We need a floor-standing table tennis serving robot for clubs and coaches, sold through our dealers. We expect to build about 3,000 a year. It stands behind the end of a normal table (2.74 x 1.525 m, 0.76 m high) and fires 40 mm, 2.7 g balls, 30 to 90 a minute, at 25 to 120 km/h. The coach wants topspin, backspin and sidespin. Balls must land anywhere across the far half from half a metre past the net, with placement changing from ball to ball. It should hold at least 100 balls. At its lowest setting the ball should leave no higher than 1.15 m off the floor, and we want at least 150 mm of height adjustment above that. The coach stands behind it to set it up.

It lives in dry, dusty sports halls and gets rolled into a cupboard afterwards. So: no more than 18 kg, no more than 700 x 450 mm of floor, and it has to stay upright on a 10 degree slope however it is set. It runs on 230 V through a standard detachable lead (C13 plug), 150 W. Our catch net has a 10 mm rod and must plug into the machine. Dealers receive it in one carton no longer than 1 m and finish it with hand tools, no soldering.

Build cost has to stay under about 260 euros, or the dealer margin disappears. We do our own laser cutting, folding, welding, powder coating, CNC work and final assembly. Around us we have moulders for plastics and rubber, foundries, an extruder, a spring maker, plating and painting firms, board assemblers, a carton maker and the usual catalogue suppliers.

## Design

**What the shots ask for**

120 km/h is 33 m/s. A 2.7 g ball then carries 0.5 × 0.0027 × 33² = 1.5 J, so 90 balls a minute need only 2.2 W. Rim speed matters more than power.

Placement sets the sweep. With the column 0.45 m behind the end line, so that the base stands clear of the table, the nearest corner target is 2.32 m ahead and 0.76 m aside, which is 18° each way. At 90 a minute there is 0.67 s between balls.

**Two wheels on a rolling barrel**

One wheel pressing the ball against a fixed pad is cheaper, but speed and spin are then tied together. Two wheels on separate motors give speed by their mean and spin by their difference. Turning the whole barrel ±90° makes that spin sidespin.

The wheels are 102 mm across with a 37 mm gap, so each foam tyre is pressed 1.5 mm by a ball. At 7,400 rpm the rim runs at π × 0.102 × 123 = 39.4 m/s, or 142 km/h, which leaves room for slip. Each wheel sits directly on a bought 24 V motor giving 0.028 N·m, about 22 W at that speed, so it needs no bearings or gearing of its own. Slots in the steel motor plates set the gap between 35 and 39 mm.

The motors hang on arms of a die-cast aluminium carrier. Its fins are closed boxes with gussets, because the wheels shake it at up to 123 Hz. I estimate that a throwing unit rings at about 145 Hz, still to be tested. The motors could reach 9,000 rpm, or 150 Hz, so the controller must hold them to 7,400.

Guards over the outer half alone would leave each tyre open to fingers beside the barrel. So the clear guard closes round to the barrel. On the motor's side, where a thin plastic skirt would bend onto the tyre, the steel motor plate reaches down to the barrel instead. That leaves gaps of up to 7 mm against the 12 mm of a test finger; the air slots over the hub are 3 mm wide. The finger's tip is narrower, so it has still to be tried there.

**Balls low, head high**

A hopper above the head would feed by gravity, but with the head raised it would put a bowl some 370 mm wide above 1.3 m, out of reach for children and awkward in the cupboard. I put the bowl on the base, rim 421 mm off the floor, and push the balls up inside the column. It holds 124.

A screw beside the track moves one ball per turn at 42 mm lead. A star wheel with four pockets would be about 100 mm across, where the screw takes 40 mm. At full height about 27 balls stand in the rise, weighing 27 × 0.0265 = 0.7 N. With 0.28 N·m at the screw, a 20 mm contact radius and friction of 0.2, the push is 0.28 / (0.020 × tan 30°) = 24 N. That leaves 23 N for bends, walls and the retaining spring, whose drag is still to be measured. The current limit keeps a jam to 0.35 / 0.28 × 24 = 30 N; whether a ball bears that is to be tried.

The same 100 rpm gearmotor turns the screw through 33 and 29 teeth and the bowl's stirrer through a 3:1 bevel pair. One motor for both serves the cost aim. The gears are moulded acetal. A die-cast bracket holds motor and screw shaft 31 mm apart.

**Only the sweep is motorised**

Placement must change between balls: the sweep sets it across the table, and wheel speed sets its depth. Height, tilt and roll change between drills. Motors on all four would add three drives to the cost, so those three are set by hand.

For the sweep, a NEMA 17 stepper drives a sector at 133:17, or 7.8:1. I take the head as 1.3 kg at 0.18 m: 0.042 kg·m². Reaching 160°/s (2.8 rad/s) in 0.1 s needs 1.2 N·m; the drive gives 1.5 N·m. The full 48° takes 48/160 + 0.1 = 0.4 s. Two thin 50 x 65 bearings leave the middle open for balls.

The tilt axis lies 21 mm ahead of the column's, so the head pulls about 1.3 × 9.81 × 0.16 = 2.0 N·m on it. A thumb screw bears on an arc of 45 mm radius, so it must hold 45 N by friction. Tilt runs from 18° down to 27° up. A spring-steel strip carries the balls past the corrugated hose's folds at every tilt.

**A telescoping ball pipe**

The column is a 60 x 2 aluminium tube. A 55 mm lift tube slides in it, over a fixed ball tube of 42 mm bore. The lift tube is extruded, because its inner fins guide the balls and its lips hold the flat cable, then turned outside for the sliding fit. Stroke is 200 mm, ended by a key in the clamp sleeve. A cam lever locks it without tools.

A steel sleeve, welded to a stand on the floor plate, grips the column's foot. No plastic carries the column; the clamp sleeve at its top, which holds the lift, is glass-filled nylon.

**Keeping it upright**

The floor plate is 12 mm steel, about 7.8 kg. With the lift raised I estimate the centre of mass 340 mm up and 100 mm inside the line between the nearest castors: atan(100/340) = 16°. A 6 mm plate would leave about 13° and cut the push needed to tip it by a quarter, so I spend the mass allowance here.

**Skins and volume**

At 3,000 a year, injection moulds pay for the ABS shells, bowl and covers. Thermoforming needs cheaper tools but cannot form the screw lugs and bosses. The moulded parts carry draft and mostly even walls of 2 to 3 mm. Steel brackets are laser-cut and folded in house.

Castors, motors, bearings, 24 V supply, inlet, switch, stop button and display are catalogue parts.

**Wiring through a moving column**

A flat eleven-core cable, 15.4 x 1.4 mm, winds loosely round the ball tube and opens like a spring as the lift rises. It ends in a plug under the pan housing. The wheel leads leave in free loops for pan, tilt and roll. Plate, column and supply are earthed.

The mains switch is low on the base, too far down for a quick stop. So a latching stop button stands on the control box, on a turret 16 mm high that makes room for its contact. It drops out a relay on the main board, which cuts the 24 V to all drives; so does pulling the control lead. Releasing the button doesn't start them again: that takes a key. The wheels coast after a stop, and for how long is to be timed.

**Building and servicing**

The stand and castor posts are welded to the plate first. Then come channel with supply and board, ball tube, column, feeder, shells, bowl, lift and clamp. The pan unit and head are built on the bench and go on last. The dealer fits them with two M4 screws and the plug. A bad ball comes out through a hatch under the plate.

**Check against the brief**

- Speed: 142 km/h at the rim against 120; slip and steadiness at 25 km/h to be tested.
- Spin: met, by wheel difference and ±90° of roll.
- Rate: up to 100 a minute at the screw against 90; steady feeding from the bowl, and through the hose at every tilt, to be tested.
- Placement: ±24° against 18° needed; landing accuracy, and changing depth by wheel speed from ball to ball, to be tested.
- Balls: met, 124 against 100.
- Outlet height: met. The barrel's end is 1,038 mm up at 12° tilt and about 1,115 mm at its top edge at full tilt, against 1,150 mm. Adjustment is 200 mm against 150.
- Use from behind: met; keys, display and stop button face the coach.
- Mass: about 16.8 kg empty, with 0.2 kg of it taken for cables. The feet and the lift's support must fit in the 1.2 kg left; to be worked out again with them.
- Floor area: about 611 x 400 mm against 700 x 450 with castors swung out, but without the fold-out feet; to be checked with them folded, since I take the limit as the cupboard's, which the buyer has yet to confirm.
- 10° slope: 16° estimated, to be tested.
- Mains: met, 230 V through a C14 inlet. With every drive at its limit, 5.4 A × 24 V = 130 W; supply losses bring that close to 150 W while the wheels start, so the 150 W is to be tested; if it is passed, the wheels must start one after the other.
- Catch net: not met yet. The 10 mm socket in the clamp sleeve leaves a 10 mm rod no clearance, so its bore must be widened; its sliding fit on the rod is then to be tested. A straight rod enters only from below, since the clamp bolt's boss overhangs the bore by 3 mm; what holds it there has to be worked out.
- Carton: met; 841 mm tall with the head off, against 1 m. Two screws and a plug finish it, without soldering.
- Dusty halls: the gears run dry, but motors and housings are vented; to be tested.
- Cost: not costed. The shared feed motor, hand settings and catalogue drives serve it.

Trade-offs, of which I accept only the last, at the hatch:
- About 12 N sideways at the top tips the raised machine. Fold-out feet must widen its stance in play, to the rear as well as the sides, and tuck inside 700 x 450 mm for the cupboard; their reach has to be worked out and push-tested.
- Nothing balances the lift, so the user must hold some 3 kg when opening the lever. It can drop up to 200 mm on a hand, so it must hold itself up with the lever open. The spring or drag that does this has to be worked out.
- A finger pushed some 23 mm into the outlet still reaches a tyre, since balls must come out there. The wheels push it out, not in. This stays open: a longer nose can't cure it, since ISO 13857 asks for 850 mm behind an opening over 40 mm, so before release trials and a risk assessment must show that the tyres do no harm. A warning label goes on the barrel; the model doesn't show it.
- The hatch needs a tool, from below.

To do next, since the model that follows has neither the feet nor the lift's support yet:
1. Work out, draw and test both, and the net rod's socket and hold too; assess the risk at the outlet, and try the guards with a test finger and the stop button on the running machine; release waits for each of them.
2. Work out the mass again and cost the machine for the first time, against 18 kg and 260 euros.

design.py (build123d, millimetres) builds the pieces and their assembly, and ends with product, the parts list, where each made piece names the folder of its shop programs. Its other words: bodies: what moves as one, the first standing still; joins: how the copies of a body hold; joints: a tree, each at 0 in the pose drawn; after: joints that move first; holds_by: the pair that keeps a setting, or hand, or load; stops: copies that meet at the end of a range; couples: gears, screws, belts and cables; cables: drawn only; order: each copy with the way it comes from, and how far; show: about six seconds of the product at work; comes_out: pulls right out; in_place: wound, tied or threaded where it sits; yearly: how many are made in a year; spec: the ratings, loads, sizes and flows of such a product; drives: what moves each axis; tools: tool points with their payload. Part 1 of 4:

FILE: design.py
"""Floor-standing two-wheel table tennis serving robot. The shot goes toward +x; the column stands on the z axis."""

import math
from functools import cache

from build123d import *


BALL_D = 40  # table tennis ball, class 40+
BORE_R = 21.5  # ball passages
PILOT = {2.2: 1.7, 2.9: 2.3, 3.5: 2.8}  # holes for tapping screws in plastics
CLEAR = {2.2: 2.5, 2.9: 3.2, 3: 3.4, 3.5: 4, 4: 4.5, 5: 5.5, 6: 6.6}
INSERT_D, INSERT_L, INSERT_BOSS_D = 5, 4, 10  # heat-set inserts M4
CLINCH_HOLE = {3: 4.2, 4: 5.4}

# Floor plate. Base sizes are measured from its top, the deck.
CASTOR_D, CASTOR_W, CASTOR_H, CASTOR_TRAIL = 40, 40, 49, 16
POST_D, POST_H, POST_SPIGOT_D, POST_SPIGOT_H = 15, 14, 12, 4
PLATE_T = 12
DECK_Z = CASTOR_H + POST_H + PLATE_T
CASTORS = [(-5, -151, 200), (-5, 151, 200), (338, -78, 10), (338, 78, 195)]  # x, y and the way each trails; the rear two are braked
PLATE_CORNERS = [(-17, -205, 20), (72, -62, 130), (192, -61, 60), (269, -122, 105), (414, -61, 30)]  # near side: x, y, radius
AIR_SLOTS = [(82, 34), (130, 34), (256, 64), (280, 68)]  # cooling air for the supply
HATCH_X, HATCH_HALF, HATCH_T, HATCH_TOP, HATCH_FLANGE = (152, 206), 21, 1.5, 9, 17  # jammed balls drop out here
HATCH_SCREWS = [(HATCH_X[0] - 10, 0), (HATCH_X[1] + 10, 0)]

# Base shell
WALL = 3
BASE_H, BASE_HALF, BASE_REAR, BASE_CORNER_R = 186, 56, -44, 16
ROLL_Z, ROLL_R = 156, 38  # the sides roll in above this height
THROAT_X, DRUM_R, BLEND_R = 284, 102, 40
NOSE_X, NOSE_Z, NOSE_R = 348, 127, 59
STRIP_HALF, STRIP_CROWN = 48, 12
PANEL_X, PANEL_Z, PANEL_R, PANEL_DEPTH = 47, 84, 50, 1
LABEL_X, LABEL_Z, LABEL_H = (14, 144), 96, 44  # pad for the type label
BAND_X, BAND_ZS, BAND_W, BAND_H = 150, (68, 92), 16, 1.4
SWITCH_AT, SWITCH_CUT = (10, 141), (28.5, 11)
SHELL_LUGS = [(-8, 49), (110, 49), (THROAT_X, 95)]
STRIP_LUGS = [(409.5, -22), (409.5, 22)]
LUG_W, LUG_H = 7, 11
THROAT_SCREWS = [(x, y) for y in (-70, 70) for x in (-19, 19)]  # from the throat's axis
THROAT_BOSS_H, THROAT_BOSS_D, THROAT_PEGS, THROAT_PEG_D = 8, 8, [(31, -66.5), (31, 66.5)], 4
STRIP_SCREW_Z = 181  # ties the front strip's top to the throat ring
SEAM_SCREWS, SEAM_SEAT = [(-9, 140), (9, 140)], BASE_REAR + 0.1  # tie each shell to the mast stand
REAR_WINDOW = (44, 66)

# Mast stand: a steel channel welded to the floor plate, with a clamping sleeve for the column
STAND_T, STAND_HALF, STAND_FRONT, STAND_TOP, STAND_WAIST = 3, 36, 3, 182, (-12, 122, 150)  # the waist leaves room for the switch's terminals
SLEEVE_Z, SLEEVE_GAP, SLEEVE_EAR, SLEEVE_KNEE = (152, 230), 4, (48, 162), 18  # the ears' tip and lower edge; the angle at which the round ends
SLEEVE_BOLTS = [(41, 174), (41, 218)]
INLET_Z, INLET_CUT, LEAD_Y, LEAD_Z = 25, (27.5, 32), -12, 55  # cut-out for an IEC 60320 C14 inlet
EARTH_AT = (66, 41)

# Shoulder and trim
SKIN = 2.5
SHOULDER_TOP, SHOULDER_HALF, SHOULDER_CORNER_R = 252, 41, 28
RAMP = [(-30, 323), (113, 208), (240, 199)]
RAMP_R = 130
VENT_XS, VENT_YS, VENT_SIZE, FLANK_VENTS = range(60, 159, 7), (-14, 0, 14), (3, 11), (116, (-27, 27))  # the flanks' rows: from this x, at these y
COLLAR_H, SHOULDER_SCREW_Z = 9.5, 257
TRIM_H, TRIM_PEGS = 12, [(37, -14), (37, 14)]

# Throat and bowl
RING_R, RING_H, TAB_Y = 85, 14, 62
RING_SEAT = BASE_H + THROAT_BOSS_H + SKIN
FLOOR_Z, FLOOR_R = RING_SEAT + SKIN, 78
BOWL_ROWS = [(213, 0, 82), (229, -1, 106), (260, -10, 134), (292, -22, 152), (338, -31, 170)]  # height, centre ahead of the throat, radius
RIM_R, RIM_TOP = 186, 346
STIRRER_Z, STIRRER_H, STIRRER_R, STIRRER_FLAT = 207, 19, 58, 3

# Ball channel and feeder
TRACK_Z, BEND_R, DROP_X, DROP_R, CHANNEL_TOP = 30, 70, 232, 26, 180
BALL_TUBE_Z, SOCKET_TOP, COLUMN_Z, COLUMN_SCREW_Z, EARTH_STUD_Z = 100, 118, SLEEVE_Z[0], 200, 240
CHANNEL_SCREWS = [(14, 14), (33, 110), (66, 172), (201, 172), (248, 11), (262.5, 112), (262.5, 172)]
CHANNEL_FEET = [(17, -39), (17, 39), (238, 39)]
FOOT_T = 3.5
SUPPLY_AT, SUPPLY_Y, SUPPLY_SIZE, SUPPLY_HOLES = (126, 110), 3.2, (159, 97, 30), [(x, y) for x in (-39, 39) for y in (-38.5, 38.5)]
BOARD_T = 1.6
MAIN_AT, MAIN_Y, MAIN_SIZE, MAIN_HOLES = (130, 117), -8.5, (136, 86), [(x, y) for x in (-60, 60) for y in (-37, 37)]
MAIN_SOCKETS = {"24 V": (61, 22), "0 V": (61, 26), "feed": (61, -22), "link": (-50, -30), "head": (-62, 2)}
MODULE, BACKLASH = 1, 0.25  # backlash in modules
MOTOR_TEETH, SCREW_TEETH, BEVEL_TEETH, CROWN_TEETH = 33, 29, 16, 48
SCREW_Y = -MODULE * (MOTOR_TEETH + SCREW_TEETH) / 2
SCREW_X, SCREW_TURNS, SCREW_LEAD, SCREW_D, SCREW_CORE_D, FLIGHT_T = 157.2, 2, 42, 40, 14, 3
SHAFT_D, SHAFT_FLAT, JOURNAL_D, JOURNAL_L = 8, 3, 6, 10
FEEDER_REAR, FEEDER_FRONT, FEEDER_WALL, FEEDER_H, SOLE_T = 120, 326, 8, 62, 4
FEEDER_SCREWS = [(127, -32), (292, -33), (292, 12)]
BUSH_D, BUSH_L, BUSH_FLANGE, END_PLAY = 10, 8, 2, 0.2
FEED_SHAFT_X = SCREW_X - JOURNAL_L
FEED_SHAFT_L = FEEDER_FRONT - END_PLAY - FEED_SHAFT_X
BEARER_X, BEARER_SIZE = SCREW_X - END_PLAY - BUSH_FLANGE, (10, 18, 35)  # its front face
BEARER_SCREWS = [(BEARER_X - BEARER_SIZE[0] / 2, SCREW_Y + y) for y in (-5, 5)]
SPUR_X, SPUR_W, SPUR_HUB_L = 310, 7, 10
FEED_FLATS = (SCREW_X + SCREW_TURNS * SCREW_LEAD, SPUR_X - SPUR_HUB_L)  # where they end: the worm and the gear stop there
GEARMOTOR_OFF, GEARMOTOR_RING = 7, 31
GEARMOTOR_HOLES = [(GEARMOTOR_RING / 2 * math.cos(a), GEARMOTOR_OFF + GEARMOTOR_RING / 2 * math.sin(a)) for a in (math.pi / 6, math.pi / 2, 5 * math.pi / 6)]
GEARMOTOR_SCREW_X = FEEDER_FRONT - 7
BLOCK_X, BLOCK_W, BLOCK_H, BLOCK_SCREWS = (-10, 44), 25, 12, [(38.5, -7), (38.5, 7)]  # from the throat's axis
STIR_FOOT, STIR_FLAT, STIR_SHOULDER, STIR_TOP = 38.5, 61.7, FEEDER_H + BLOCK_H + BUSH_FLANGE, STIRRER_Z + STIRRER_H - SKIN
STIR_JOURNAL_D = JOURNAL_D - 0.08  # free enough for the upper bush to stand 1 off

# Column and height clamp, from the floor
COLUMN_D, COLUMN_WALL, COLUMN_TOP = 60, 2, 753
BALL_TUBE_D, BALL_TUBE_WALL, BALL_TUBE_TOP, BALL_TUBE_LEAD = 45, 1.5, 783, 0.5
LIFT_D, LIFT_WALL, LIFT_FIN_R, LIFT_FOOT, LIFT_STROKE = 55, 1.5, 23, 493, 200
PIN_SEAT = COLUMN_D / 2 + INSERT_L + 0.2  # of the screws whose tips enter plain holes in the column
RIBBON_W, RIBBON_T, LANE_R = 15.4, 1.4, 25.1  # the flat harness rises in a lane of the lift tube
TIE_Z, COIL_R, COIL_TURNS = 320, 26.5, 5  # under the lift tube it is wound loosely round the ball tube, and opens like a spring
CLAMP_Z, CLAMP_H, SOCKET_SLIT = 701, 108, 0.3
KEY_Z, KEY_W, KEY_L, KEY_DEPTH = 62, 5, 12, 2.5
CLAMP_COLUMN_SCREW_Z, CAM_Z, CAM_X, LUG_Y = 39, 91, -41, 14
CLAMP_SCREWS, CLAMP_BOLT = [(36.5, CLAMP_COLUMN_SCREW_Z), (-43, 56)], (37.5, CAM_Z)  # the bolt takes the cam's pull
CLAMP_BOSS_H, HOLDER_BOLTS = 7, [(-38, 14), (-38, 30)]
CAM_R, CAM_THROW, LEVER_H, LEVER_T, LEVER_TIP, DOWEL_D = 8.5, 0.8, 22, 5, (77, -4), 10
CAM_Y = -LUG_Y - CAM_R - CAM_THROW

# Control box
BOX_AT, BOX_SLOPE, BOX_SIZE, BOX_WALL = (-113, 0, 704), 10, (112, 146, 24), 2
BOX_SCREWS, BOX_FLOOR_T, BOX_PILOT = [(-42, 10), (42, 10)], 2, 2.4
HOLDER_REAR, MOUNT_X, PLUG_X, HOLDER_DROP = 27, 47, 17, 12
LCD_X, LCD_Z, LCD_HOLES = 27, 16.6, [(x, y) for x in (-15.5, 15.5) for y in (-37.5, 37.5)]
KEYPAD_X, KEYPAD_Z, KEYPAD_SIZE, KEYPAD_HOLES = -24, 13, (54, 124), [(x, y) for x in (-22, 22) for y in (-45, 45)]
KEYPAD_SOCKETS = {"link": (20.8, 0), "display": (20.8, 26)}
KEYS, KEY_D = [(x, y) for x in (-10, 10) for y in (-30, -10, 10, 30)], 11
STOP_AT, STOP_D, TURRET_D, TURRET_H = (LCD_X, 54), 16, 31, 16  # a turret on the case makes room for the stop button's contact

# Pan unit, from the top of the clamp
PAN_Z = CLAMP_Z + CLAMP_H
NECK_D, NECK_H, SOCKET_H, HUB_D, HUB_FLANGE_D, HUB_FLANGE_H, HUB_H = 62, 21.5, 32, 70, 76, 13, 64
NECK_SCREW_ZS, WIRE_ANGLE = (5.5, 14.5), 157.5
WIRE_NOTCH_W, WIRE_NOTCH_Z, WIRE_SLOT_W, WIRE_SLOT_TOP = 16, 11, 17, 19  # open toward the ends of tube and neck, so that the pan unit lifts off the harness
BEARING_D, BEARING_OD, BEARING_W, BEARING_ZS = 50, 65, 7, (39, 57)
HUB_SCREW_R, HUB_SCREW_ANGLES = 35.25, (38, 142, 218, 322)
SWIVEL_FOOT, SWIVEL_D, SWIVEL_BODY, SWIVEL_FLAT_Y, SWIVEL_FLAT_Z, SPIGOT_D, SWIVEL_TOP = 34, 59, (67, 104), 27.5, 71, 47, 122
SWIVEL_RIM_D, PAN_PLATE_T = 61, 2
PAN_MODULE, SECTOR_TEETH, PINION_TEETH, SECTOR_SPAN, SECTOR_Z, SECTOR_W = 0.8, 133, 17, 9, 73, 7  # the span counts teeth to each side of the middle one
SECTOR_RING_R, SECTOR_SCREW_Z = SWIVEL_D / 2 + 3, 75.5
STEPPER_X, STEPPER_PITCH, STEPPER_L = -PAN_MODULE * (SECTOR_TEETH + PINION_TEETH) / 2, 31, 38  # NEMA 17
SENSOR_R, SENSOR_ANGLE, SENSOR_EAR = 46, 150, 9.5
CONNECTOR_AT, CONNECTOR_CUT = (-45, 31), (21, 7)  # in the housing's floor: pan unit and head are unplugged here
LEAD_HOLE = (-56, -30)  # in the pan plate
HOUSING_Z, HOUSING_TOP, HOUSING_R, HOUSING_HALF, HOUSING_REAR, HOUSING_STEP, THIN = 19, 102, 43, 44, -93, -20, 2
MOTOR_BOX_Z = 21.5
CAP_Z, CAP_DECK, CAP_TOP, CAP_R, CAP_REAR, CAP_STEP, CAP_MOUTH_R = 98, 124, 146, 46.3, -95.5, -33, 40.5
CAP_SLOT_XS, CAP_POSTS = range(-82, -39, 7), [(-73, -31), (-73, 31)]
DOME_AT, DOME_Y, DOME_D, DOME_SPIGOT_D = (-55, 60), 43.75, 46, 40
DIMPLES, DIMPLE_D, DIMPLE_Y = [(-73, 90), (-28, 90)], 4, 43.3
PAN_RANGE = 24

# Tilt and head: x runs along the barrel from where it crosses the column's axis
HEAD_Z, ELEVATION, HOSE_R, CUFF_R = 988, 12, 60, 25
GUIDE_T, GUIDE_W, GUIDE_R, GUIDE_TIP, GUIDE_SCREW_Z = 0.3, 10, 88, 66, 92
PIVOT, TILT_RANGE, TILT_STOP_R, TILT_STOP_ANGLE = (22, 4), (-30, 15), 23, 62
PIVOT_X = PIVOT[0] * math.cos(math.radians(ELEVATION)) - PIVOT[1] * math.sin(math.radians(ELEVATION))
PIVOT_Z = HEAD_Z - PAN_Z + PIVOT[0] * math.sin(math.radians(ELEVATION)) + PIVOT[1] * math.cos(math.radians(ELEVATION))
BRACKET_T, BRACKET_Y, BRACKET_RISE, BRACKET_SCREWS, QUADRANT_R, QUADRANT_T = 5, 32, 35, [(-6.5, 90), (6.5, 90)], 45, 5
BRACKET_WEB, BRACKET_FRONT, BRACKET_JOGGLE = (-13, 11), 16, (101, 126)  # web and front edge from the tilt axis
YOKE_T, YOKE_X, YOKE_Y, YOKE_TAB_Y, YOKE_TOP, YOKE_SCREWS = 3, (-8, 27, 65), 38, 33, 49.5, [(78, 17), (78, -12)]
YOKE_SCREW_DEPTH = 10.5
KNOB_Y, KNOB_D, KNOB_H, KNOB_STUD_L = -24.5, 34, 11, 25
COLLAR_X, COLLAR_R, COLLAR_BOLTS, EAR_Y = (66, 90), 27, [(75, 35), (78, -35)], 11
BARREL_X, BARREL_D, BARREL_BORE, OUTLET_D, OUTLET_L = (71, 238), 48, 42, 49.5, 14
GROOVE_X, GROOVE_D, ROLL_STOP_X, PEG_X, PEG_D = (75, 79), 45.6, 87, 120, 4
STOP_SPACER = (3.2, 6, 3)  # bore, outside and height
FRICTION_X = (80.5, 82.5)  # groove of the O-ring that holds the spin setting
LEAF_X, LEAF_T, LEAF_W, LEAF_SLOT = 160, 0.3, 7, (167, 197, 8)
CARRIER_X, CARRIER_R, FIN_TOP, FIN_Y, FIN_T, CARRIER_SCREW = (91, 145), 33, 67, 18, 3.5, (130, 48)
ARM_T, ARM_FOOT, ARM_GUSSET, FIN_BLEND, RING_L = 6, 34, 11, 4, 10
WHEEL_X, WHEEL_D, WHEEL_W, WHEEL_GAP, WHEEL_HUB_D = 199, 102, 20, 37, 50
WHEEL_Z = (WHEEL_D + WHEEL_GAP) / 2
SCALLOP_R = WHEEL_D / 2 + 3
GUARD_R, GUARD_HALF, GUARD_SCREW_R, GUARD_SCREW_ANGLES = 59, 16, 55.6, (15, 90, 165)
MOTOR_PLATE_D, MOTOR_PLATE_T, MOTOR_SHAFT_D, MOTOR_HOLES = 74, 3, 3.175, [(-12.5, 0), (12.5, 0)]  # face of a size 540 motor
MOTOR_VENTS, MOTOR_VENT_D = [(0, -12.5), (0, 12.5)], 5  # air for the motor's fan
MOTOR_Z = FIN_Y + MOTOR_PLATE_T
GAP_TRAVEL = 1  # each motor slides so far both ways: gap 35 to 39
MOTOR_CAP_D, MOTOR_CAP_L, CAP_FLANGE_T, LEAD_ANGLE, LEAD_NIP = 46, 59, 3.2, 235, 1.2
ARBOR_D, ARBOR_Z, ARBOR_SPIGOT_D, ARBOR_SPIGOT_L, ARBOR_FLAT, ARBOR_SET_Z, ARBOR_TAP_L = 14, (-6, 16), 9, 2.9, 3.7, 11, 6.5  # the motor's shaft bottoms in the wheel's middle


def polar(radius, *angles):
    return [(radius * math.cos(math.radians(a)), radius * math.sin(math.radians(a))) for a in angles]


def shifted(spots, by):
    return [(x + by[0], y + by[1]) for x, y in spots]


ARM_SCREWS, CAP_SCREWS, BACK_SCREWS = polar(31.5, 200, 290), polar(29.5, 150, 330), polar(30, 45, 115)

# The frames that groups of pieces are drawn in
DECK = Location((0, 0, DECK_Z))
THROAT = Location((THROAT_X, 0, DECK_Z))
CLAMP = Location((0, 0, CLAMP_Z))
BOX = Location(BOX_AT, (0, -BOX_SLOPE, 0))
PAN = Location((0, 0, PAN_Z))
HEAD = Location((0, 0, HEAD_Z), (0, -ELEVATION, 0))
YOKE = PAN * Pos(PIVOT_X, 0, PIVOT_Z)
SIDES = [HEAD, HEAD * Location((0, 0, 0), (180, 0, 0))]  # upper and lower half of the head
WHEELS = [half * Location((WHEEL_X, 0, WHEEL_Z), (90, 0, 0)) for half in SIDES]  # z points to the motor

LOW = (Align.CENTER, Align.CENTER, Align.MIN)
CUT, KEEP = Mode.SUBTRACT, Mode.INTERSECT


# ---------------------------------------------------------------- sketch planes, sketches and features


def level(z):
    return Plane.XY.offset(z)


def side(y):
    """x and z as seen from the near side; lengths run toward -y."""
    return Plane.XZ.offset(-y)


def across(x):
    """y and z; lengths run toward +x."""
    return Plane.YZ.offset(x)


def outline(*corners):
    """A sketch through corners (x, y) or (x, y, radius)."""
    with BuildSketch() as sketch:
        Polygon(*[c[:2] for c in corners], align=None)
        for x, y, radius in (c for c in corners if len(c) > 2):
            fillet(sketch.vertices().sort_by_distance((x, y, 0))[0], radius)
    return sketch.sketch


def rect(x0, x1, y0, y1, radius=0):
    return outline(*[(x, y, radius) if radius else (x, y) for x, y in ((x0, y0), (x1, y0), (x1, y1), (x0, y1))])


def oblong(at, length, width, angle=0):
    with BuildSketch() as sketch:
        with Locations(at):
            SlotOverall(length, width, rotation=angle)
    return sketch.sketch


def arc_slot(at, radius, start, end, width):
    with BuildSketch() as sketch:
        with BuildLine() as path:
            CenterArc(at, radius, start, end - start)
        SlotArc(path.edge(), width)
    return sketch.sketch


def flatted(d, flat, angle=90):
    """A circle with a flat so far from its middle."""
    with BuildSketch() as sketch:
        Circle(d / 2)
        with Locations(*polar(flat + d / 2, angle)):
            Rectangle(d, d, rotation=angle, mode=CUT)
    return sketch.sketch


def bent(line, thickness, radius):
    """The section of a bent strip along its middle line, with this inside radius."""
    points, left, right = [Vector(p) for p in line], [], []
    ways = [(b - a).normalized() for a, b in zip(points, points[1:])]
    for p, before, after in zip(points, [ways[0], *ways], [*ways, ways[-1]]):
        turn, mean = before.cross(after).Z, (before + after).normalized()
        out = Vector(-mean.Y, mean.X) * (thickness / 2 / mean.dot(after))
        radii = [(), ()] if abs(turn) < 1e-9 else [(radius,), (radius + thickness,)][:: 1 if turn > 0 else -1]
        left.append(((p + out).X, (p + out).Y, *radii[0]))
        right.append(((p - out).X, (p - out).Y, *radii[1]))
    return outline(*right, *left[::-1])


def prism(plane, sketch, length, draft=0, mode=Mode.ADD):
    """Extrudes the sketch from the plane; draft narrows it as it goes."""
    for face in sketch.faces():
        face = plane * face
        extrude(face if length > 0 else -face, abs(length), taper=draft, mode=mode)


def pegs(plane, spots, d, length, draft=0, mode=Mode.ADD):
    """Round bosses of diameter d at the plane; draft narrows them as they go."""
    tip = d / 2 - abs(length) * math.tan(math.radians(draft))
    with Locations(*[Location(plane) * Location(spot, (0 if length > 0 else 180, 0, 0)) for spot in spots]):
        if draft:
            Cone(d / 2, tip, abs(length), align=LOW, mode=mode)
        else:
            Cylinder(d / 2, abs(length), align=LOW, mode=mode)


def holes(plane, spots, d, length, draft=0):
    pegs(plane, spots, d, length, draft, CUT)


def turned(*profile, mode=Mode.ADD):
    """Revolves corners (radius, z) about the z axis."""
    revolve(Plane.XZ * outline(*profile), Axis.Z, mode=mode)


def turned_x(*profile, mode=Mode.ADD):
    """Revolves corners (x, radius) about the x axis."""
    revolve(outline(*profile), Axis.X, mode=mode)


def star(inner, outer, width):
    """Six tapered vent slots."""
    with BuildSketch() as sketch:
        with PolarLocations(0, 6):
            add(outline((inner, -0.6), (outer, -width / 2, 0.7), (outer, width / 2, 0.7), (inner, 0.6)))
    return sketch.sketch


def gear(teeth, cone=0, depth=0, span=None, module=MODULE):
    """Involute teeth of 20 degrees, the first on +x. With a pitch cone angle: a bevel gear's section at this depth from its apex. With a span: a sector."""
    lean, pressure = math.cos(math.radians(cone)), math.radians(20)
    pitch = module * teeth / 2 / lean
    base, root, tip = pitch * math.cos(pressure), pitch - 1.25 * module, pitch + module
    start = max(base, root)

    def spot(k, hand, radius):
        roll = math.acos(min(base / radius, 1))
        half = (math.pi - BACKLASH) * module / 4 / pitch + math.tan(pressure) - pressure - math.tan(roll) + roll
        if cone:
            radius = depth * math.tan(math.radians(cone) + math.atan((radius - pitch) / pitch / math.tan(math.radians(90 - cone))))
        return polar(radius, 360 * k / teeth + hand * math.degrees(half) / lean)[0]

    flanks = []
    for k in range(-span, span + 1) if span else range(teeth):
        for hand in (-1, 1):
            flanks.append(Edge.make_three_point_arc(*[spot(k, hand, r) for r in (start, (start + tip) / 2, tip)]))
            if root < base:
                flanks.append(Edge.make_line(spot(k, hand, root), spot(k, hand, base)))
        flanks.append(Edge.make_line(spot(k, -1, tip), spot(k, 1, tip)))
        flanks.append(Edge.make_line(spot(k, 1, root), (0, 0) if k == span else spot(k + 1, -1, root)))
    if span:
        flanks.append(Edge.make_line((0, 0), spot(-span, -1, root)))
    with BuildSketch() as sketch:
        make_face(flanks)
    return sketch.sketch


def bevel(teeth, mate, near, far):
    """A bevel gear's toothed cone between two distances from its apex."""
    loft([level(z) * gear(teeth, math.degrees(math.atan(teeth / mate)), z).face() for z in (near, far)], ruled=True)


# ---------------------------------------------------------------- floor plate and base

SHELL_SCREWS = [(x, s * y) for s in (-1, 1) for x, y in SHELL_LUGS] + STRIP_LUGS
PLATE_TAPPED_HOLES = CHANNEL_FEET + HATCH_SCREWS + [EARTH_AT]
INLET_X = -COLUMN_D / 2 - 2 * STAND_T  # the stand's back


def make_floor_plate():
    with BuildPart() as plate:
        prism(level(0), outline((-54, 0, 300), *PLATE_CORNERS, (425, 0, 120), *[(x, -y, r) for x, y, r in PLATE_CORNERS[::-1]]), -PLATE_T)
        holes(level(0), [c[:2] for c in CASTORS], POST_SPIGOT_D + 0.2, -PLATE_T)
        for at in AIR_SLOTS:
            prism(level(0), oblong(at, 26, 10, 90), -PLATE_T, mode=CUT)
        prism(level(0), rect(*HATCH_X, -HATCH_HALF, HATCH_HALF, 1), -PLATE_T, mode=CUT)
        holes(level(0), SHELL_SCREWS, CLEAR[3.5], -PLATE_T)
        holes(level(0), FEEDER_SCREWS, CLEAR[4], -PLATE_T)
        holes(level(0), PLATE_TAPPED_HOLES, 4, -PLATE_T)
    return plate.part


def make_hatch():
    (rear, front), t, half = HATCH_X, HATCH_T / 2, HATCH_HALF - 1.5
    low, top, inset = -PLATE_T - t, HATCH_TOP - t, HATCH_T + t
    with BuildPart() as hatch:  # its top is the floor of the ball way beside the worm
        prism(side(half), bent([(rear - HATCH_FLANGE, low), (rear + inset, low), (rear + inset, top), (front - inset, top), (front - inset, low), (front + HATCH_FLANGE, low)], HATCH_T, HATCH_T), 2 * half)
        holes(level(-PLATE_T), HATCH_SCREWS, CLEAR[4], -HATCH_T)
    return hatch.part


def make_mast_stand():
    x, y, (waist, low, high) = INLET_X + STAND_T / 2, STAND_HALF - STAND_T / 2, STAND_WAIST
    with BuildPart() as stand:
        prism(level(0), bent([(STAND_FRONT, -y), (x, -y), (x, y), (STAND_FRONT, y)], STAND_T, STAND_T), STAND_TOP)
        prism(side(40), outline((STAND_FRONT + 1, low - 30), (waist, low, 10), (waist, high, 4), (STAND_FRONT + 1, high)), 80, mode=CUT)
        prism(across(INLET_X), rect(-INLET_CUT[0] / 2, INLET_CUT[0] / 2, INLET_Z - INLET_CUT[1] / 2, INLET_Z + INLET_CUT[1] / 2, 1), STAND_T, mode=CUT)
        prism(across(INLET_X), Pos(LEAD_Y, LEAD_Z) * (flatted(10, 4.5) & flatted(10, 4.5, -90)), STAND_T, mode=CUT)
        holes(across(INLET_X), SEAM_SCREWS, CLEAR[5], STAND_T)
    return stand.part


def sleeve_blank():
    (foot, top), (tip, ear_foot), r, half, knee = SLEEVE_Z, SLEEVE_EAR, COLUMN_D / 2, SLEEVE_GAP / 2, math.radians(SLEEVE_KNEE)
    with BuildSketch() as section:  # rolled; two bolts through its ears draw it tight on the column
        for radius, y, bend, end, mode in ((r + STAND_T, half + STAND_T, STAND_T, tip, Mode.ADD), (r, half, 2 * STAND_T, tip + 1, CUT)):
            x, (left, right) = (radius - y * math.sin(knee)) / math.cos(knee), polar(radius, SLEEVE_KNEE, -SLEEVE_KNEE)
            Circle(radius, mode=mode)
            add(outline((0, 0), right, (x, -y, bend), (end, -y), (end, y), (x, y, bend), left), mode=mode)
    with BuildPart() as sleeve:
        prism(level(foot), section.sketch, top - foot)
        prism(level(foot), outline((0, 0), *polar(2 * tip, -SLEEVE_KNEE, SLEEVE_KNEE)), ear_foot - foot, mode=CUT)
    return sleeve.part


def make_mast_sleeve():
    with BuildPart() as sleeve:
        add(sleeve_blank())
        holes(side(10), SLEEVE_BOLTS, CLEAR[5], 20)
        holes(side(COLUMN_D / 2 + STAND_T), [(0, COLUMN_SCREW_Z)], 4, 2 * STAND_T)
    return sleeve.part


def make_castor_post():
    with BuildPart() as post:  # tapped M8 for the castor's stem
        turned((4, 0), (POST_D / 2, 0), (POST_D / 2, POST_H), (POST_SPIGOT_D / 2, POST_H), (POST_SPIGOT_D / 2, POST_H + POST_SPIGOT_H - 0.5),
               (POST_SPIGOT_D / 2 - 0.5, POST_H + POST_SPIGOT_H), (4, POST_H + POST_SPIGOT_H))
    return post.part


@cache
def base_body(inset):
    """The base's outer form, or the form that lies so far under its skin."""
    nose = outline((NOSE_X, 0), (NOSE_X, 1.1 * inset - 80), (NOSE_X + NOSE_R - inset, 0.6 * inset - 54, 12 - inset), (NOSE_X + NOSE_R - inset, 0))
    rear, half = BASE_REAR + inset, BASE_HALF - inset + 0.3
    with BuildPart() as body:
        with BuildSketch() as plan:
            add(rect(-90, THROAT_X, inset - BASE_HALF, BASE_HALF - inset))
            with Locations((THROAT_X, 0)):
                Circle(DRUM_R - inset)
            fillet(plan.vertices().filter_by_position(Axis.X, 0, THROAT_X), BLEND_R + inset)
        extrude(amount=ROLL_Z + ROLL_R - inset)
        fillet(body.edges().group_by(Axis.Z)[-1].filter_by_position(Axis.X, -80, 500), ROLL_R - inset)
        prism(level(0), nose, NOSE_Z)
        revolve(level(NOSE_Z) * nose, Axis((NOSE_X, 0, NOSE_Z), (0, -1, 0)), 88)
        prism(level(0), outline((rear, 0), (rear + 1.2, -half, BASE_CORNER_R - inset), (60, -half), (60, -120), (450, -120), (450, 0)), 220, mode=KEEP)
        roof = BASE_H - inset  # its underside has draft
        prism(across(-100), outline((-120, 0), (0, 0), (0, roof + inset * 0.25), (-120, roof - inset * 0.25)), 600, mode=KEEP)
    return body.part


def lug(y, to):
    """The plan of a screw lug that stands on the deck, from the wall at y to its tip."""
    return outline((-LUG_W / 2 - 0.2, y), (LUG_W / 2 + 0.2, y), (LUG_W / 2, to, 3), (-LUG_W / 2, to, 3))


def rear_window(wider=0):
    (width, high), half = REAR_WINDOW, REAR_WINDOW[0] / 2 + wider
    return outline((-half, -5), (half, -5), (half, high + wider + 0.07 * width), (-half, high + wider))


@cache
def side_shell():
    blend_x = THROAT_X - math.sqrt((DRUM_R + BLEND_R) ** 2 - (BASE_HALF + BLEND_R) ** 2)
    share = DRUM_R / (DRUM_R + BLEND_R)
    meet = (THROAT_X + (blend_x - THROAT_X) * share, -(BASE_HALF + BLEND_R) * share)
    with BuildPart() as recess:  # the oval panel, which fades out on the drum
        prism(side(-BASE_HALF - 20), oblong((PANEL_X + 150, PANEL_Z), 300 + 2 * PANEL_R + 16, 2 * PANEL_R + 16), -22, 20)
        prism(level(0), outline((-40, PANEL_DEPTH - BASE_HALF), (blend_x + 14, PANEL_DEPTH - BASE_HALF, 38), (blend_x + 40, -85), (-40, -85)), BASE_H, mode=KEEP)
    with BuildPart() as shell:
        add(base_body(0))
        add(recess.part, mode=CUT)
        prism(side(PANEL_DEPTH - BASE_HALF), outline(*[(x, LABEL_Z + s * LABEL_H / 2, r) for x, s, r in ((LABEL_X[0], -1, 21), (LABEL_X[1], -1, 8), (LABEL_X[1], 1, 8), (LABEL_X[0], 1, 21))]), 0.5, 20)
        for z in BAND_ZS:
            with BuildLine(level(z)) as path:
                Line((BAND_X, -BASE_HALF), (blend_x, -BASE_HALF))
                RadiusArc((blend_x, -BASE_HALF), meet, BLEND_R)
                RadiusArc(meet, shifted(polar(DRUM_R, -36), (THROAT_X, 0))[0], -DRUM_R)
            band = outline((1.8 - BASE_HALF, z - BAND_W / 2 - 2), (1.8 - BASE_HALF, z + BAND_W / 2 + 2), (-BASE_HALF - BAND_H, z + BAND_W / 2 - 3), (-BASE_HALF - BAND_H, z - BAND_W / 2 + 3))
            sweep(across(BAND_X) * band, path.line)
        add(base_body(WALL), mode=CUT)
        prism(level(0), rect(THROAT_X, 450, 2.5 - STRIP_HALF, 10), 220, mode=CUT)  # the front strip covers this
        prism(level(BASE_H - 6), rect(THROAT_X, NOSE_X + 22, -STRIP_HALF - 0.2, 10), 10, mode=CUT)
        prism(level(BASE_H - 6), rect(-35, THROAT_X + 40, -35, 35, 24), 10, mode=CUT)  # under the shoulder
        holes(level(BASE_H - 6), [(THROAT_X, 0)], 120, 10)
        prism(across(BASE_REAR - 1), rear_window(), 6, mode=CUT)
        bosses = shifted(THROAT_SCREWS[:2], (THROAT_X, 0))
        pegs(level(BASE_H), bosses, THROAT_BOSS_D, THROAT_BOSS_H, 1)
        holes(level(BASE_H + THROAT_BOSS_H), bosses, PILOT[3.5], -9.3)
        for x, y in SHELL_LUGS:
            with BuildPart(mode=Mode.PRIVATE) as foot:
                prism(level(0), Pos(x, 0) * lug(-y - 5, 3.5 - y), LUG_H)
                prism(across(x - 5), outline((-y - 6, 0), (5 - y, 0), (5 - y, LUG_H - 0.2), (-y - 6, LUG_H)), 10, mode=KEEP)
            add(foot.part)
            holes(level(0), [(x, -y)], PILOT[3.5], LUG_H)
    return shell.part


def shell_moulding(s):
    """The near (s = -1) or far (s = 1) shell, before its seam screw's hole is drilled."""
    with BuildPart() as shell:
        add(mirror(side_shell(), Plane.XZ, mode=Mode.PRIVATE) if s > 0 else side_shell())
        if s < 0:
            prism(side(-BASE_HALF + 5), Pos(SWITCH_AT) * rect(-SWITCH_CUT[0] / 2, SWITCH_CUT[0] / 2, -SWITCH_CUT[1] / 2, SWITCH_CUT[1] / 2), 10, mode=CUT)
    return shell.part


def make_near_shell():
    with BuildPart() as shell:
        add(shell_moulding(-1))
        holes(across(BASE_REAR), SEAM_SCREWS[:1], CLEAR[5], 2 * WALL)
    return shell.part


def make_far_shell():
    with BuildPart() as shell:
        add(shell_moulding(1))
        holes(across(BASE_REAR), SEAM_SCREWS[1:], CLEAR[5], 2 * WALL)
    return shell.part


def strip_section(inset):
    """The front strip's crowned plan, solid back to the nose's axis."""
    edge, crown = NOSE_X + NOSE_R + 2.6 - inset, NOSE_X + NOSE_R + STRIP_CROWN - inset
    with BuildSketch() as sketch:
        with BuildLine():
            ThreePointArc((edge, -STRIP_HALF), (crown, 0), (edge, STRIP_HALF))
            Polyline((edge, STRIP_HALF), (NOSE_X + 1, STRIP_HALF), (NOSE_X + 1, -STRIP_HALF), (edge, -STRIP_HALF))
        make_face()
    return sketch.sketch


def over_nose(section, angle=85, mode=Mode.ADD):
    """Runs a plan section up the front of the nose and over its top."""
    prism(level(0), section, NOSE_Z, mode=mode)
    revolve(level(NOSE_Z) * section, Axis((NOSE_X, 0, NOSE_Z), (0, -1, 0)), angle, mode=mode)


def make_front_strip():
    front, y, boss = NOSE_X + NOSE_R, STRIP_HALF - 2.8, THROAT_X + RING_R
    with BuildPart() as post:
        over_nose(strip_section(1.2))
        pegs(across(boss), [(0, STRIP_SCREW_Z)], 7, 30, -0.8, KEEP)
    with BuildPart() as strip:
        over_nose(strip_section(0))
        over_nose(strip_section(2.4), mode=CUT)
        for s in (-1, 1):  # ribs that stand between the shells
            over_nose(outline((front - 4, s * (y - 0.2)), (front + 2.2, s * y), (front + 2.8, s * (y - 1.9)), (front - 4, s * (y - 1.7))), 60)
        holes(level(BASE_H - 10), [(THROAT_X, 0)], 2 * RING_R + 0.6, 40)
        add(post.part)
        holes(across(boss), [(0, STRIP_SCREW_Z)], PILOT[3.5] + 0.1, 20, 0.6)
        for x, y in STRIP_LUGS:
            with BuildPart(mode=Mode.PRIVATE) as foot:
                prism(level(0), Location((x, y), -90) * lug(6.2, -3.5), LUG_H)
                prism(side(y + 5), outline((x - 5, 0), (x + 8, 0), (x + 8, LUG_H), (x - 5, LUG_H - 0.2)), 10, mode=KEEP)
            add(foot.part)
        holes(level(0), STRIP_LUGS, PILOT[3.5], LUG_H)
    return strip.part


@cache
def shoulder_body(inset):
    half, slope = SHOULDER_HALF - inset, math.atan2(RAMP[0][1] - RAMP[1][1], RAMP[1][0] - RAMP[0][0])
    start = Plane((RAMP[0][0], 0, RAMP[0][1]), x_dir=(0, 1, 0), z_dir=(math.cos(slope), 0, -math.sin(slope)))
    crest, skirt = 27 - 0.4 * inset, 50 - 0.4 * inset
    with BuildPart() as body:
        with BuildLine(Plane.XZ) as path:
            FilletPolyline(*RAMP, radius=RAMP_R)
        sweep(start * outline((-skirt, -150), (skirt, -150), (skirt, -25 - inset), (crest, -inset, 14 - inset), (-crest, -inset, 14 - inset), (-skirt, -25 - inset)), path.line)
        prism(level(BASE_H), outline((-half, -half, SHOULDER_CORNER_R - inset), (230, -half), (230, half), (-half, half, SHOULDER_CORNER_R - inset)), SHOULDER_TOP - BASE_H - inset, 1.2, KEEP)
    return body.part


def make_shoulder():
    with BuildPart() as shoulder:
        add(shoulder_body(0))
        add(shoulder_body(SKIN), mode=CUT)
        holes(level(BASE_H - 1), [(THROAT_X, 0)], 2 * RING_R + 0.6, 40, -1)
        pegs(level(SHOULDER_TOP), [(0, 0)], COLUMN_D + 5.4, COLLAR_H, 0.6)
        prism(across(28), outline((-5.1, SHOULDER_TOP), (5.1, SHOULDER_TOP), (4.9, SHOULDER_TOP + COLLAR_H), (-4.9, SHOULDER_TOP + COLLAR_H)), PIN_SEAT - 28)
        holes(level(SHOULDER_TOP + COLLAR_H), [(0, 0)], COLUMN_D + 0.2, -COLLAR_H - SKIN, -0.6)
        holes(level(SHOULDER_TOP), TRIM_PEGS, 3, -SKIN)
        holes(across(PIN_SEAT), [(0, SHOULDER_SCREW_Z)], INSERT_D, -6)
        for x in VENT_XS:
            top = max(p.Z for p, _ in shoulder_body(0).solid().find_intersection_points(Axis((x, 0, 0), (0, 0, 1))))
            with BuildPart(mode=Mode.PRIVATE) as row:
                for y in VENT_YS + (FLANK_VENTS[1] if x >= FLANK_VENTS[0] else ()):
                    prism(level(top + 3), oblong((x, y), VENT_SIZE[1], VENT_SIZE[0] + 0.3, 90), -16, 1.5)
            add(row.part, mode=CUT)
    return shoulder.part


def trim_body(inset):
    half = SHOULDER_HALF - 1.5 - inset
    with BuildPart() as body:
        prism(level(SHOULDER_TOP), outline((-half, -half, 27 - inset), (25 - inset / 2, -half, 24 - inset), (52 - inset, inset / 2 - 22, 14 - inset), (52 - inset, 22 - inset / 2, 14 - inset),
                                           (25 - inset / 2, half, 24 - inset), (-half, half, 27 - inset)), TRIM_H - inset, 22)
    return body.part


def make_column_trim():
    with BuildPart() as trim:
        add(trim_body(0))
        add(trim_body(THIN), mode=CUT)
        holes(level(SHOULDER_TOP), [(0, 0)], COLUMN_D + 0.4, TRIM_H)
        pegs(level(SHOULDER_TOP), TRIM_PEGS, 4, TRIM_H - 1, -1)
        pegs(level(SHOULDER_TOP), TRIM_PEGS, 2.8, -SKIN, 3)
    return trim.part


def throat_tabs(z, radius):
    """Two segments inside a ring, which take the throat screws."""
    with BuildSketch() as tabs:
        Circle(radius)
        Rectangle(200, 2 * TAB_Y, mode=CUT)
    prism(level(z), tabs.sketch, SKIN)
    holes(level(z), THROAT_SCREWS, CLEAR[3.5], SKIN)


def make_throat_ring():
    top, under, tip = BASE_H + RING_H, RING_SEAT - SKIN, STRIP_SCREW_Z - 5
    with BuildPart() as fork:  # for the front strip's screw
        turned((RING_R - 2.2, tip), (RING_R - 0.1, tip), (RING_R, BASE_H), (RING_R - 2.3, BASE_H))
        prism(across(0), outline((-12, tip), (-2.1, tip), (-1.9, STRIP_SCREW_Z + 2, 1.5), (1.9, STRIP_SCREW_Z + 2, 1.5), (2.1, tip), (12, tip), (20, BASE_H), (-20, BASE_H)), 100, mode=KEEP)
    with BuildPart() as ring:
        turned((RING_R - 2.3, BASE_H), (RING_R, BASE_H), (RING_R - 0.3, top, 1.5), (RING_R - 2.7, top), (RING_R - 2.9, RING_SEAT), (FLOOR_R + 1.5, RING_SEAT), (FLOOR_R + 1.5, under), (RING_R - 2.5, under))
        add(fork.part)
        throat_tabs(under, FLOOR_R + 3)
        pegs(level(under), THROAT_SCREWS, THROAT_BOSS_D + 4, -3, 2)  # sockets on the shells' bosses
        holes(level(under), THROAT_SCREWS, THROAT_BOSS_D - 0.1, -3, -5)
        pegs(level(RING_SEAT), THROAT_PEGS, THROAT_PEG_D, 2 * SKIN, 1)  # they place the bowl and the throat floor
        holes(level(under), [(0, -TAB_Y - 8), (0, TAB_Y + 8)], 8, SKIN)  # room for the bowl's sprue mark
    return ring.part


@cache
def bowl_body(inset):
    with BuildPart() as body:
        for z, x, radius in BOWL_ROWS:
            with BuildSketch(level(z if z == BOWL_ROWS[-1][0] else z + 0.8 * inset)):
                with Locations((x, 0)):
                    Circle(radius - (inset if z > 280 else 0.85 * inset))
        loft()
    return body.part


def make_bowl():
    (neck_z, _, neck_r), (lip_z, lip_x, lip_r) = BOWL_ROWS[0], BOWL_ROWS[-1]
    with BuildPart() as rim:  # rolled outward and down
        turned((lip_r - SKIN, lip_z), (lip_r, lip_z), (lip_r + 1.4, RIM_TOP - SKIN, 3.5), (RIM_R - SKIN - 0.5, RIM_TOP - SKIN, 4.5), (RIM_R - SKIN, RIM_TOP - 11.5),
               (RIM_R, RIM_TOP - 11.5), (RIM_R - 0.6, RIM_TOP, 7), (lip_r - 0.8, RIM_TOP, 6))
    with BuildPart() as bowl:
        add(bowl_body(0))
        pegs(level(neck_z), [(0, 0)], 2 * neck_r, RING_SEAT - neck_z, 1)
        add(bowl_body(SKIN), mode=CUT)
        holes(level(neck_z + 0.8 * SKIN), [(0, 0)], 2 * (neck_r - 0.85 * SKIN), RING_SEAT - neck_z - 0.8 * SKIN, 1)
        with Locations((lip_x, 0, 0)):
            add(rim.part)
        throat_tabs(RING_SEAT, FLOOR_R + 2.5)
        holes(level(RING_SEAT), THROAT_PEGS, THROAT_PEG_D + 0.3, SKIN)
    return bowl.part


def make_throat_floor():
    drop = [(DROP_X - THROAT_X, 0)]
    with BuildPart() as floor:
        pegs(level(FLOOR_Z), [(0, 0)], 2 * FLOOR_R, SKIN)
        pegs(level(FLOOR_Z), drop, 2 * BORE_R + 5.4, CHANNEL_TOP + 0.4 - FLOOR_Z, 1)  # spout into the channel
        pegs(level(FLOOR_Z), [(0, 0)], BUSH_D + 5, -5, 1)  # seat of the stirrer shaft's upper bush
        for angle in (0, 60, 120, 240, 300):
            prism(level(FLOOR_Z), Rot(0, 0, angle) * rect(6, 57, -0.9, 0.9), -4.5, 1)
        holes(level(FLOOR_Z + SKIN), drop, 2 * BORE_R + 0.8, -30, 1)
        chamfer(floor.faces().sort_by(Axis.Z)[-1].inner_wires()[0].edges(), 1)
        holes(level(FLOOR_Z + SKIN), [(0, 0)], BUSH_D - 0.08, -10)
        holes(level(FLOOR_Z), THROAT_SCREWS, CLEAR[3.5], SKIN)
        holes(level(FLOOR_Z), THROAT_PEGS, THROAT_PEG_D + 0.2, SKIN)
    return floor.part


def make_stirrer():
    with BuildPart() as finger:  # soft and swept back, so that it wipes past a ball that stands half in the drop hole
        for z, thickness, short in ((0, 4.4, 0), (9, 3.6, 0.01)):
            with BuildSketch(level(z)):
                add(bent([(4, 0), (32, 0), (STIRRER_R - 2 - 24 * short, 14 * short - 14)], thickness, 37 - thickness / 2))
        loft(ruled=True)
    with BuildPart() as stirrer:
        pegs(level(0), [(0, 0)], SHAFT_D + 9, STIRRER_H, 1)
        pegs(level(0), [(0, 0)], SHAFT_D + 9, FLOOR_Z + SKIN + 1.2 - STIRRER_Z, 1)  # keeps the bush in its seat
        holes(level(0), [(0, 0)], SHAFT_D + 0.6, -5, -1)
        with PolarLocations(0, 3):
            add(finger.part)
        prism(level(9), flatted(SHAFT_D, STIRRER_FLAT), STIRRER_H - SKIN - 9, mode=CUT)
        prism(level(9), flatted(SHAFT_D, STIRRER_FLAT), -9, -0.7, CUT)
        holes(level(0), [(0, 0)], CLEAR[3], STIRRER_H)
    return stirrer.part


# ---------------------------------------------------------------- ball channel and feeder


def ball_way(radius, mode=Mode.ADD):
    """From the drop under the bowl, along the deck and up into the column."""
    with BuildLine(Plane.XZ) as path:
        Line((DROP_X, CHANNEL_TOP), (DROP_X, TRACK_Z + DROP_R))
        RadiusArc((DROP_X, TRACK_Z + DROP_R), (DROP_X - DROP_R, TRACK_Z), DROP_R)
        Line((DROP_X - DROP_R, TRACK_Z), (BEND_R, TRACK_Z))
        RadiusArc((BEND_R, TRACK_Z), (0, TRACK_Z + BEND_R), BEND_R)
    with BuildSketch(level(CHANNEL_TOP)) as section:
        with Locations((DROP_X, 0)):
            Circle(radius)
    sweep(section.sketch, path.line, mode=mode)


def channel_foot(x0, x1):
    seat = -abs(CHANNEL_FEET[0][1])
    with BuildPart() as foot:
        prism(across(x0), outline((0, 0), (0, FOOT_T - 0.01 * seat), (seat - 7, FOOT_T - 0.07), (seat - 7, 0)), x1 - x0)
        prism(level(0), outline((x0, 0), (x0 + 0.8, seat - 7), (x1 - 0.8, seat - 7), (x1, 0)), 5, mode=KEEP)
    return foot.part


def hatch_bay(wall, mode=Mode.ADD):
    """The room over the hatch, or that room with its wall."""
    (rear, front), depth = HATCH_X, HATCH_HALF + wall
    prism(side(0), rect(rear - wall - 0.4, front + wall + 0.4, -5, TRACK_Z - 4), depth, 1, mode)


@cache
def channel_half(s):
    """Both halves are drawn on the near side; s = 1 is the far one."""
    tube = BALL_TUBE_D / 2
    with BuildPart() as rib:  # braces the bend on its foot
        prism(side(0), rect(24.3, 27.7, -5, SOCKET_TOP), 46, 0.6)
        prism(across(20), outline((0, 0), (-46, 0), (-46, 8), (-22, 46), (0, 47)), 12, mode=KEEP)
    with BuildPart() as half:
        ball_way(BORE_R + SKIN)
        turned((0, BALL_TUBE_Z - 4), (tube + 1, BALL_TUBE_Z - 4), (tube + SKIN, BALL_TUBE_Z), (tube + SKIN, SOCKET_TOP), (0, SOCKET_TOP))
        prism(side(0), outline((0, SOCKET_TOP), (0, 60), (6, 40), (6, 0), (256, 0), (256, 98), (268, 106), (268, CHANNEL_TOP), (56, CHANNEL_TOP), (56, SOCKET_TOP, 10)), SKIN)
        add(rib.part)
        add(channel_foot(8, 30))
        if s > 0:
            hatch_bay(SKIN)
        ball_way(BORE_R, CUT)
        hatch_bay(0 if s > 0 else 0.01, CUT)
        turned((0, BALL_TUBE_Z), (tube + 0.05, BALL_TUBE_Z), (tube + 0.05, SOCKET_TOP - 0.8), (tube + 0.8, SOCKET_TOP), (0, SOCKET_TOP), mode=CUT)
        block(-50, 300, -50, 0, 0, CHANNEL_TOP, mode=KEEP)
    return half.part


def channel_windows():
    """Depth and outline: the worm's flights reach in, and its shaft and bearer pass."""
    return [(-9, rect(SCREW_X - 4, FEED_FLATS[0] + 2, 5, 2 * TRACK_Z - 8)), (0.5 - BORE_R, rect(BEARER_X - 16, 258, 5, 2 * TRACK_Z - 14))]


def make_near_channel():
    posts = shifted(MAIN_HOLES, MAIN_AT)
    with BuildPart() as channel:
        add(channel_half(-1))
        for y, window in channel_windows():
            prism(side(y), window, 20, -4, CUT)
        pegs(side(-SKIN), CHANNEL_SCREWS, 7, 9.5, 1)
        holes(side(0), CHANNEL_SCREWS, PILOT[3.5] + 0.1, 12, 0.6)
        pegs(side(-SKIN), posts, 6.5, -MAIN_Y - SKIN, 1)
        holes(side(MAIN_Y), posts, PILOT[2.9], MAIN_Y)
        holes(side(0), shifted(SUPPLY_HOLES, SUPPLY_AT), 7, SKIN)
        holes(level(0), CHANNEL_FEET[:1], CLEAR[4], FOOT_T + 1)
    return channel.part


def make_far_channel():
    with BuildPart() as half:
        add(channel_half(1))
        add(channel_foot(CHANNEL_FEET[-1][0] - 12, CHANNEL_FEET[-1][0] + 12))
        pegs(side(-SKIN), shifted(SUPPLY_HOLES, SUPPLY_AT), 9, SUPPLY_Y - SKIN)
        holes(side(0), shifted(SUPPLY_HOLES, SUPPLY_AT), CLEAR[3], SUPPLY_Y)
        holes(side(0), CHANNEL_SCREWS, CLEAR[3.5], SKIN)
    with BuildPart() as channel:
        add(mirror(half.part, Plane.XZ, mode=Mode.PRIVATE))
        holes(level(0), CHANNEL_FEET[1:], CLEAR[4], FOOT_T + 1)
    return channel.part


@cache
def feeder_casting():
    rear, front, lean = FEEDER_REAR, FEEDER_FRONT, math.tan(math.radians(1.2))
    with BuildPart() as casting:
        prism(across(front), outline((-42, 0), (22, 0), (20.3, FEEDER_H, 4), (-19, FEEDER_H, 6), (-41, 36, 8)), -FEEDER_WALL)
        prism(side(30), outline((rear, 0), (front - FEEDER_WALL, 0), (front - FEEDER_WALL + 70 * lean, 70), (rear, 70)), 80, mode=CUT)
        with BuildPart(mode=Mode.PRIVATE) as sole:
            prism(level(0), outline((rear, -44, 5), (front + 5, -44), (front + 5, 24), (272, 24, 8), (272, -HATCH_HALF, 10), (rear, -HATCH_HALF, 5)), SOLE_T, 3)
            prism(level(0), rect(0, front, -50, 30), SOLE_T, mode=KEEP)
        add(sole.part)
        pegs(level(SOLE_T), FEEDER_SCREWS, 9.5, 4.5, 3)
    return casting.part


def make_feeder_bracket():
    motor_holes = shifted(GEARMOTOR_HOLES, (0, TRACK_Z))
    with BuildPart() as bracket:
        add(feeder_casting())
        holes(across(FEEDER_FRONT), [(SCREW_Y, TRACK_Z)], BUSH_D, -FEEDER_WALL)  # H7, for the bush
        holes(across(FEEDER_FRONT), [(0, TRACK_Z)], 12.3, -FEEDER_WALL)
        holes(across(FEEDER_FRONT), motor_holes, CLEAR[3], -FEEDER_WALL)
        holes(across(GEARMOTOR_SCREW_X - 0.5), motor_holes, 7.72, 2.3, 45)
        holes(level(FEEDER_H), shifted(BLOCK_SCREWS, (THROAT_X, 0)), 3, -10)
        holes(level(0), FEEDER_SCREWS, 4, 9)
        holes(level(0), BEARER_SCREWS, CLEAR[3], SOLE_T)
        holes(level(0), BEARER_SCREWS, 7, 1.9, 45)
    return bracket.part

def make_shaft_bearer():
    thick, wide, high = BEARER_SIZE
    with BuildPart() as bearer:  # goes on last, over the feed shaft's rear journal
        block(BEARER_X - thick, BEARER_X, SCREW_Y - wide / 2, SCREW_Y + wide / 2, SOLE_T, SOLE_T + high)
        holes(across(BEARER_X), [(SCREW_Y, TRACK_Z)], BUSH_D, -thick)  # H7
        holes(across(BEARER_X), [(SCREW_Y, TRACK_Z)], BUSH_D + 1, -0.5, 45)
        holes(level(SOLE_T), BEARER_SCREWS, 3, 10)
    return bearer.part


def make_gear_block():
    with BuildPart() as block:
        prism(level(0), rect(*BLOCK_X, -BLOCK_W / 2, BLOCK_W / 2), BLOCK_H)
        holes(level(0), [(0, 0)], BUSH_D, BLOCK_H)  # H7
        holes(level(BLOCK_H), [(0, 0)], BUSH_D + 1, -0.5, 45)
        holes(level(0), BLOCK_SCREWS, CLEAR[3], BLOCK_H)
        holes(level(BLOCK_H), BLOCK_SCREWS, 6.72, -1.8, 45)  # the countersinks set the bevel pair's mesh
    return block.part


def make_feed_shaft():
    r, j, end = SHAFT_D / 2, JOURNAL_D / 2 - 0.015, FEED_SHAFT_L
    with BuildPart() as shaft:
        turned((0, 0), (j - 0.5, 0), (j, 0.5), (j, JOURNAL_L), (r - 0.3, JOURNAL_L), (r, JOURNAL_L + 0.3), (r, end - JOURNAL_L - 0.3), (r - 0.3, end - JOURNAL_L), (j, end - JOURNAL_L), (j, end - 0.5), (j - 0.5, end), (0, end))
        block(-r, r, SHAFT_FLAT, r, 0, FEED_FLATS[0] - FEED_SHAFT_X, mode=CUT)
        block(-r, r, SHAFT_FLAT, r, FEED_FLATS[1] - FEED_SHAFT_X, end, mode=CUT)
    return shaft.part


def shaft_seat(z0, z1):
    """A bore for the flatted feed shaft: straight in its middle third, with draft toward both ends."""
    third, seat = (z1 - z0) / 3, flatted(SHAFT_D + 0.1, SHAFT_FLAT + 0.05)
    prism(level(z0 + third), seat, third, mode=CUT)
    prism(level(z0 + third), seat, -third, -0.7, CUT)
    prism(level(z1 - third), seat, third, -0.7, CUT)


def one_turn(*section):
    """Sweeps corners (radius, height) once round the worm; the turn begins and ends on a plane that leans like a draft."""
    seam, halves = Plane((0, 0, SCREW_LEAD / 2), x_dir=(1, 0, 0), z_dir=(0, *polar(1, 3)[0])), []
    for start, keep in ((-30, Keep.TOP), (150, Keep.BOTTOM)):
        with BuildPart() as half:
            with BuildLine() as path:
                Helix(SCREW_LEAD, SCREW_LEAD * 240 / 360, SCREW_CORE_D / 2)
            with BuildPart(mode=Mode.PRIVATE) as swept:
                sweep(Plane.XZ * outline(*section), path.line, is_frenet=True)
            with Locations(Location((0, 0, SCREW_LEAD * start / 360), (0, 0, start))):
                add(swept.part)
            pegs(level(0), [(0, 0)], 2 * SCREW_D, SCREW_LEAD, mode=KEEP)
            split(bisect_by=seam, keep=keep)
        halves.append(half.part)
    add(halves)


def make_feed_worm():  # one turn, which takes one ball; two stand in a row
    core, rim, t, far = SCREW_CORE_D / 2, SCREW_D / 2, FLIGHT_T / 2, SCREW_LEAD + 4
    with BuildPart() as worm:  # the hub has draft both ways from the flight
        one_turn((core - 2, -far), (core - 0.5, -far), (core, -t), (rim, -t, 0.8), (rim, t, 0.8), (core, t), (core - 0.5, far), (core - 2, far))
        pegs(level(0), [(0, 0)], SCREW_CORE_D - 3, SCREW_LEAD)
        shaft_seat(0, SCREW_LEAD)
        block(-2, 2, SHAFT_FLAT + 0.6, core + 1, 0, 0.7, mode=CUT)  # room for the sprue mark of the turn behind
    return worm.part


def make_shaft_gear():
    face = FEED_SHAFT_X + FEED_SHAFT_L - JOURNAL_L - SPUR_X  # runs against the bush's flange
    with BuildPart() as wheel:
        prism(level(0), gear(SCREW_TEETH), SPUR_W)
        turned((0, SPUR_W), (0, face), (7, face), (7.2, 3), (11, 3), (11.3, SPUR_W), mode=CUT)
        pegs(level(0), [(0, 0)], 14.4, -SPUR_HUB_L, 1)
        shaft_seat(-SPUR_HUB_L, face)
    return wheel.part


def make_motor_gear():
    spur, heel = SPUR_X - THROAT_X, MODULE * CROWN_TEETH / 2
    with BuildPart() as cluster:  # drawn from the bevel pair's apex
        bevel(BEVEL_TEETH, CROWN_TEETH, heel - 6, spur)
        prism(level(spur), gear(MOTOR_TEETH), SPUR_W)
        turned((5.6, spur + SPUR_W), (5.9, spur + 2.5), (12.7, spur + 2.5), (13, spur + SPUR_W), mode=CUT)
        prism(level(heel - 6), flatted(5.92, 2.46, -90), spur + SPUR_W - heel + 6, mode=CUT)  # pressed on the 6 mm D shaft; the bevel's thrust keeps it against the flat's end
    return cluster.part


def make_bevel_wheel():
    heel, foot, top = MODULE * CROWN_TEETH / 2, STIR_FOOT - TRACK_Z, STIR_FLAT - TRACK_Z
    with BuildPart() as wheel:  # drawn from the apex
        bevel(CROWN_TEETH, BEVEL_TEETH, 4, foot + SKIN)
        turned((0, foot), (heel - 6.2, foot), (heel - 5.8, 4), (heel + 0.3, 4), (heel + 0.3, foot + SKIN), (0, foot + SKIN), mode=KEEP)
        pegs(level(foot + SKIN), [(0, 0)], 13, top - foot - SKIN, 1)
        prism(level(foot), flatted(STIR_JOURNAL_D + 0.09, 2.53), top - foot, mode=CUT)
        prism(level(top - 15), flatted(STIR_JOURNAL_D + 0.09, 2.53), foot - top + 15, -0.7, CUT)
    return wheel.part


def make_stirrer_shaft():
    r, j, shoulder, end = SHAFT_D / 2, STIR_JOURNAL_D / 2, STIR_SHOULDER - STIR_FOOT, STIR_TOP - STIR_FOOT
    with BuildPart() as shaft:
        turned((0, 0), (j - 0.3, 0), (j, 0.3), (j, shoulder), (r, shoulder), (r, end - 0.5), (r - 0.5, end), (0, end))
        prism(level(0), rect(-r, r, 2.5, r), STIR_FLAT - STIR_FOOT, mode=CUT)
        prism(level(end), rect(-r, r, STIRRER_FLAT, r), -STIRRER_H, mode=CUT)
        holes(level(0), [(0, 0)], 3, 8)
        holes(level(end), [(0, 0)], 3, -8)
    return shaft.part


def circuit_board(size, spots, d):
    with BuildPart() as board:
        prism(level(0), rect(-size[0] / 2, size[0] / 2, -size[1] / 2, size[1] / 2, 2), BOARD_T)
        holes(level(0), spots, d, BOARD_T)
    return board.part


def make_main_board():
    return circuit_board(MAIN_SIZE, MAIN_HOLES, CLEAR[2.9])


# ---------------------------------------------------------------- column, height clamp and control box

COLUMN_L = COLUMN_TOP - DECK_Z - COLUMN_Z
BALL_TUBE_L = BALL_TUBE_TOP - DECK_Z - BALL_TUBE_Z
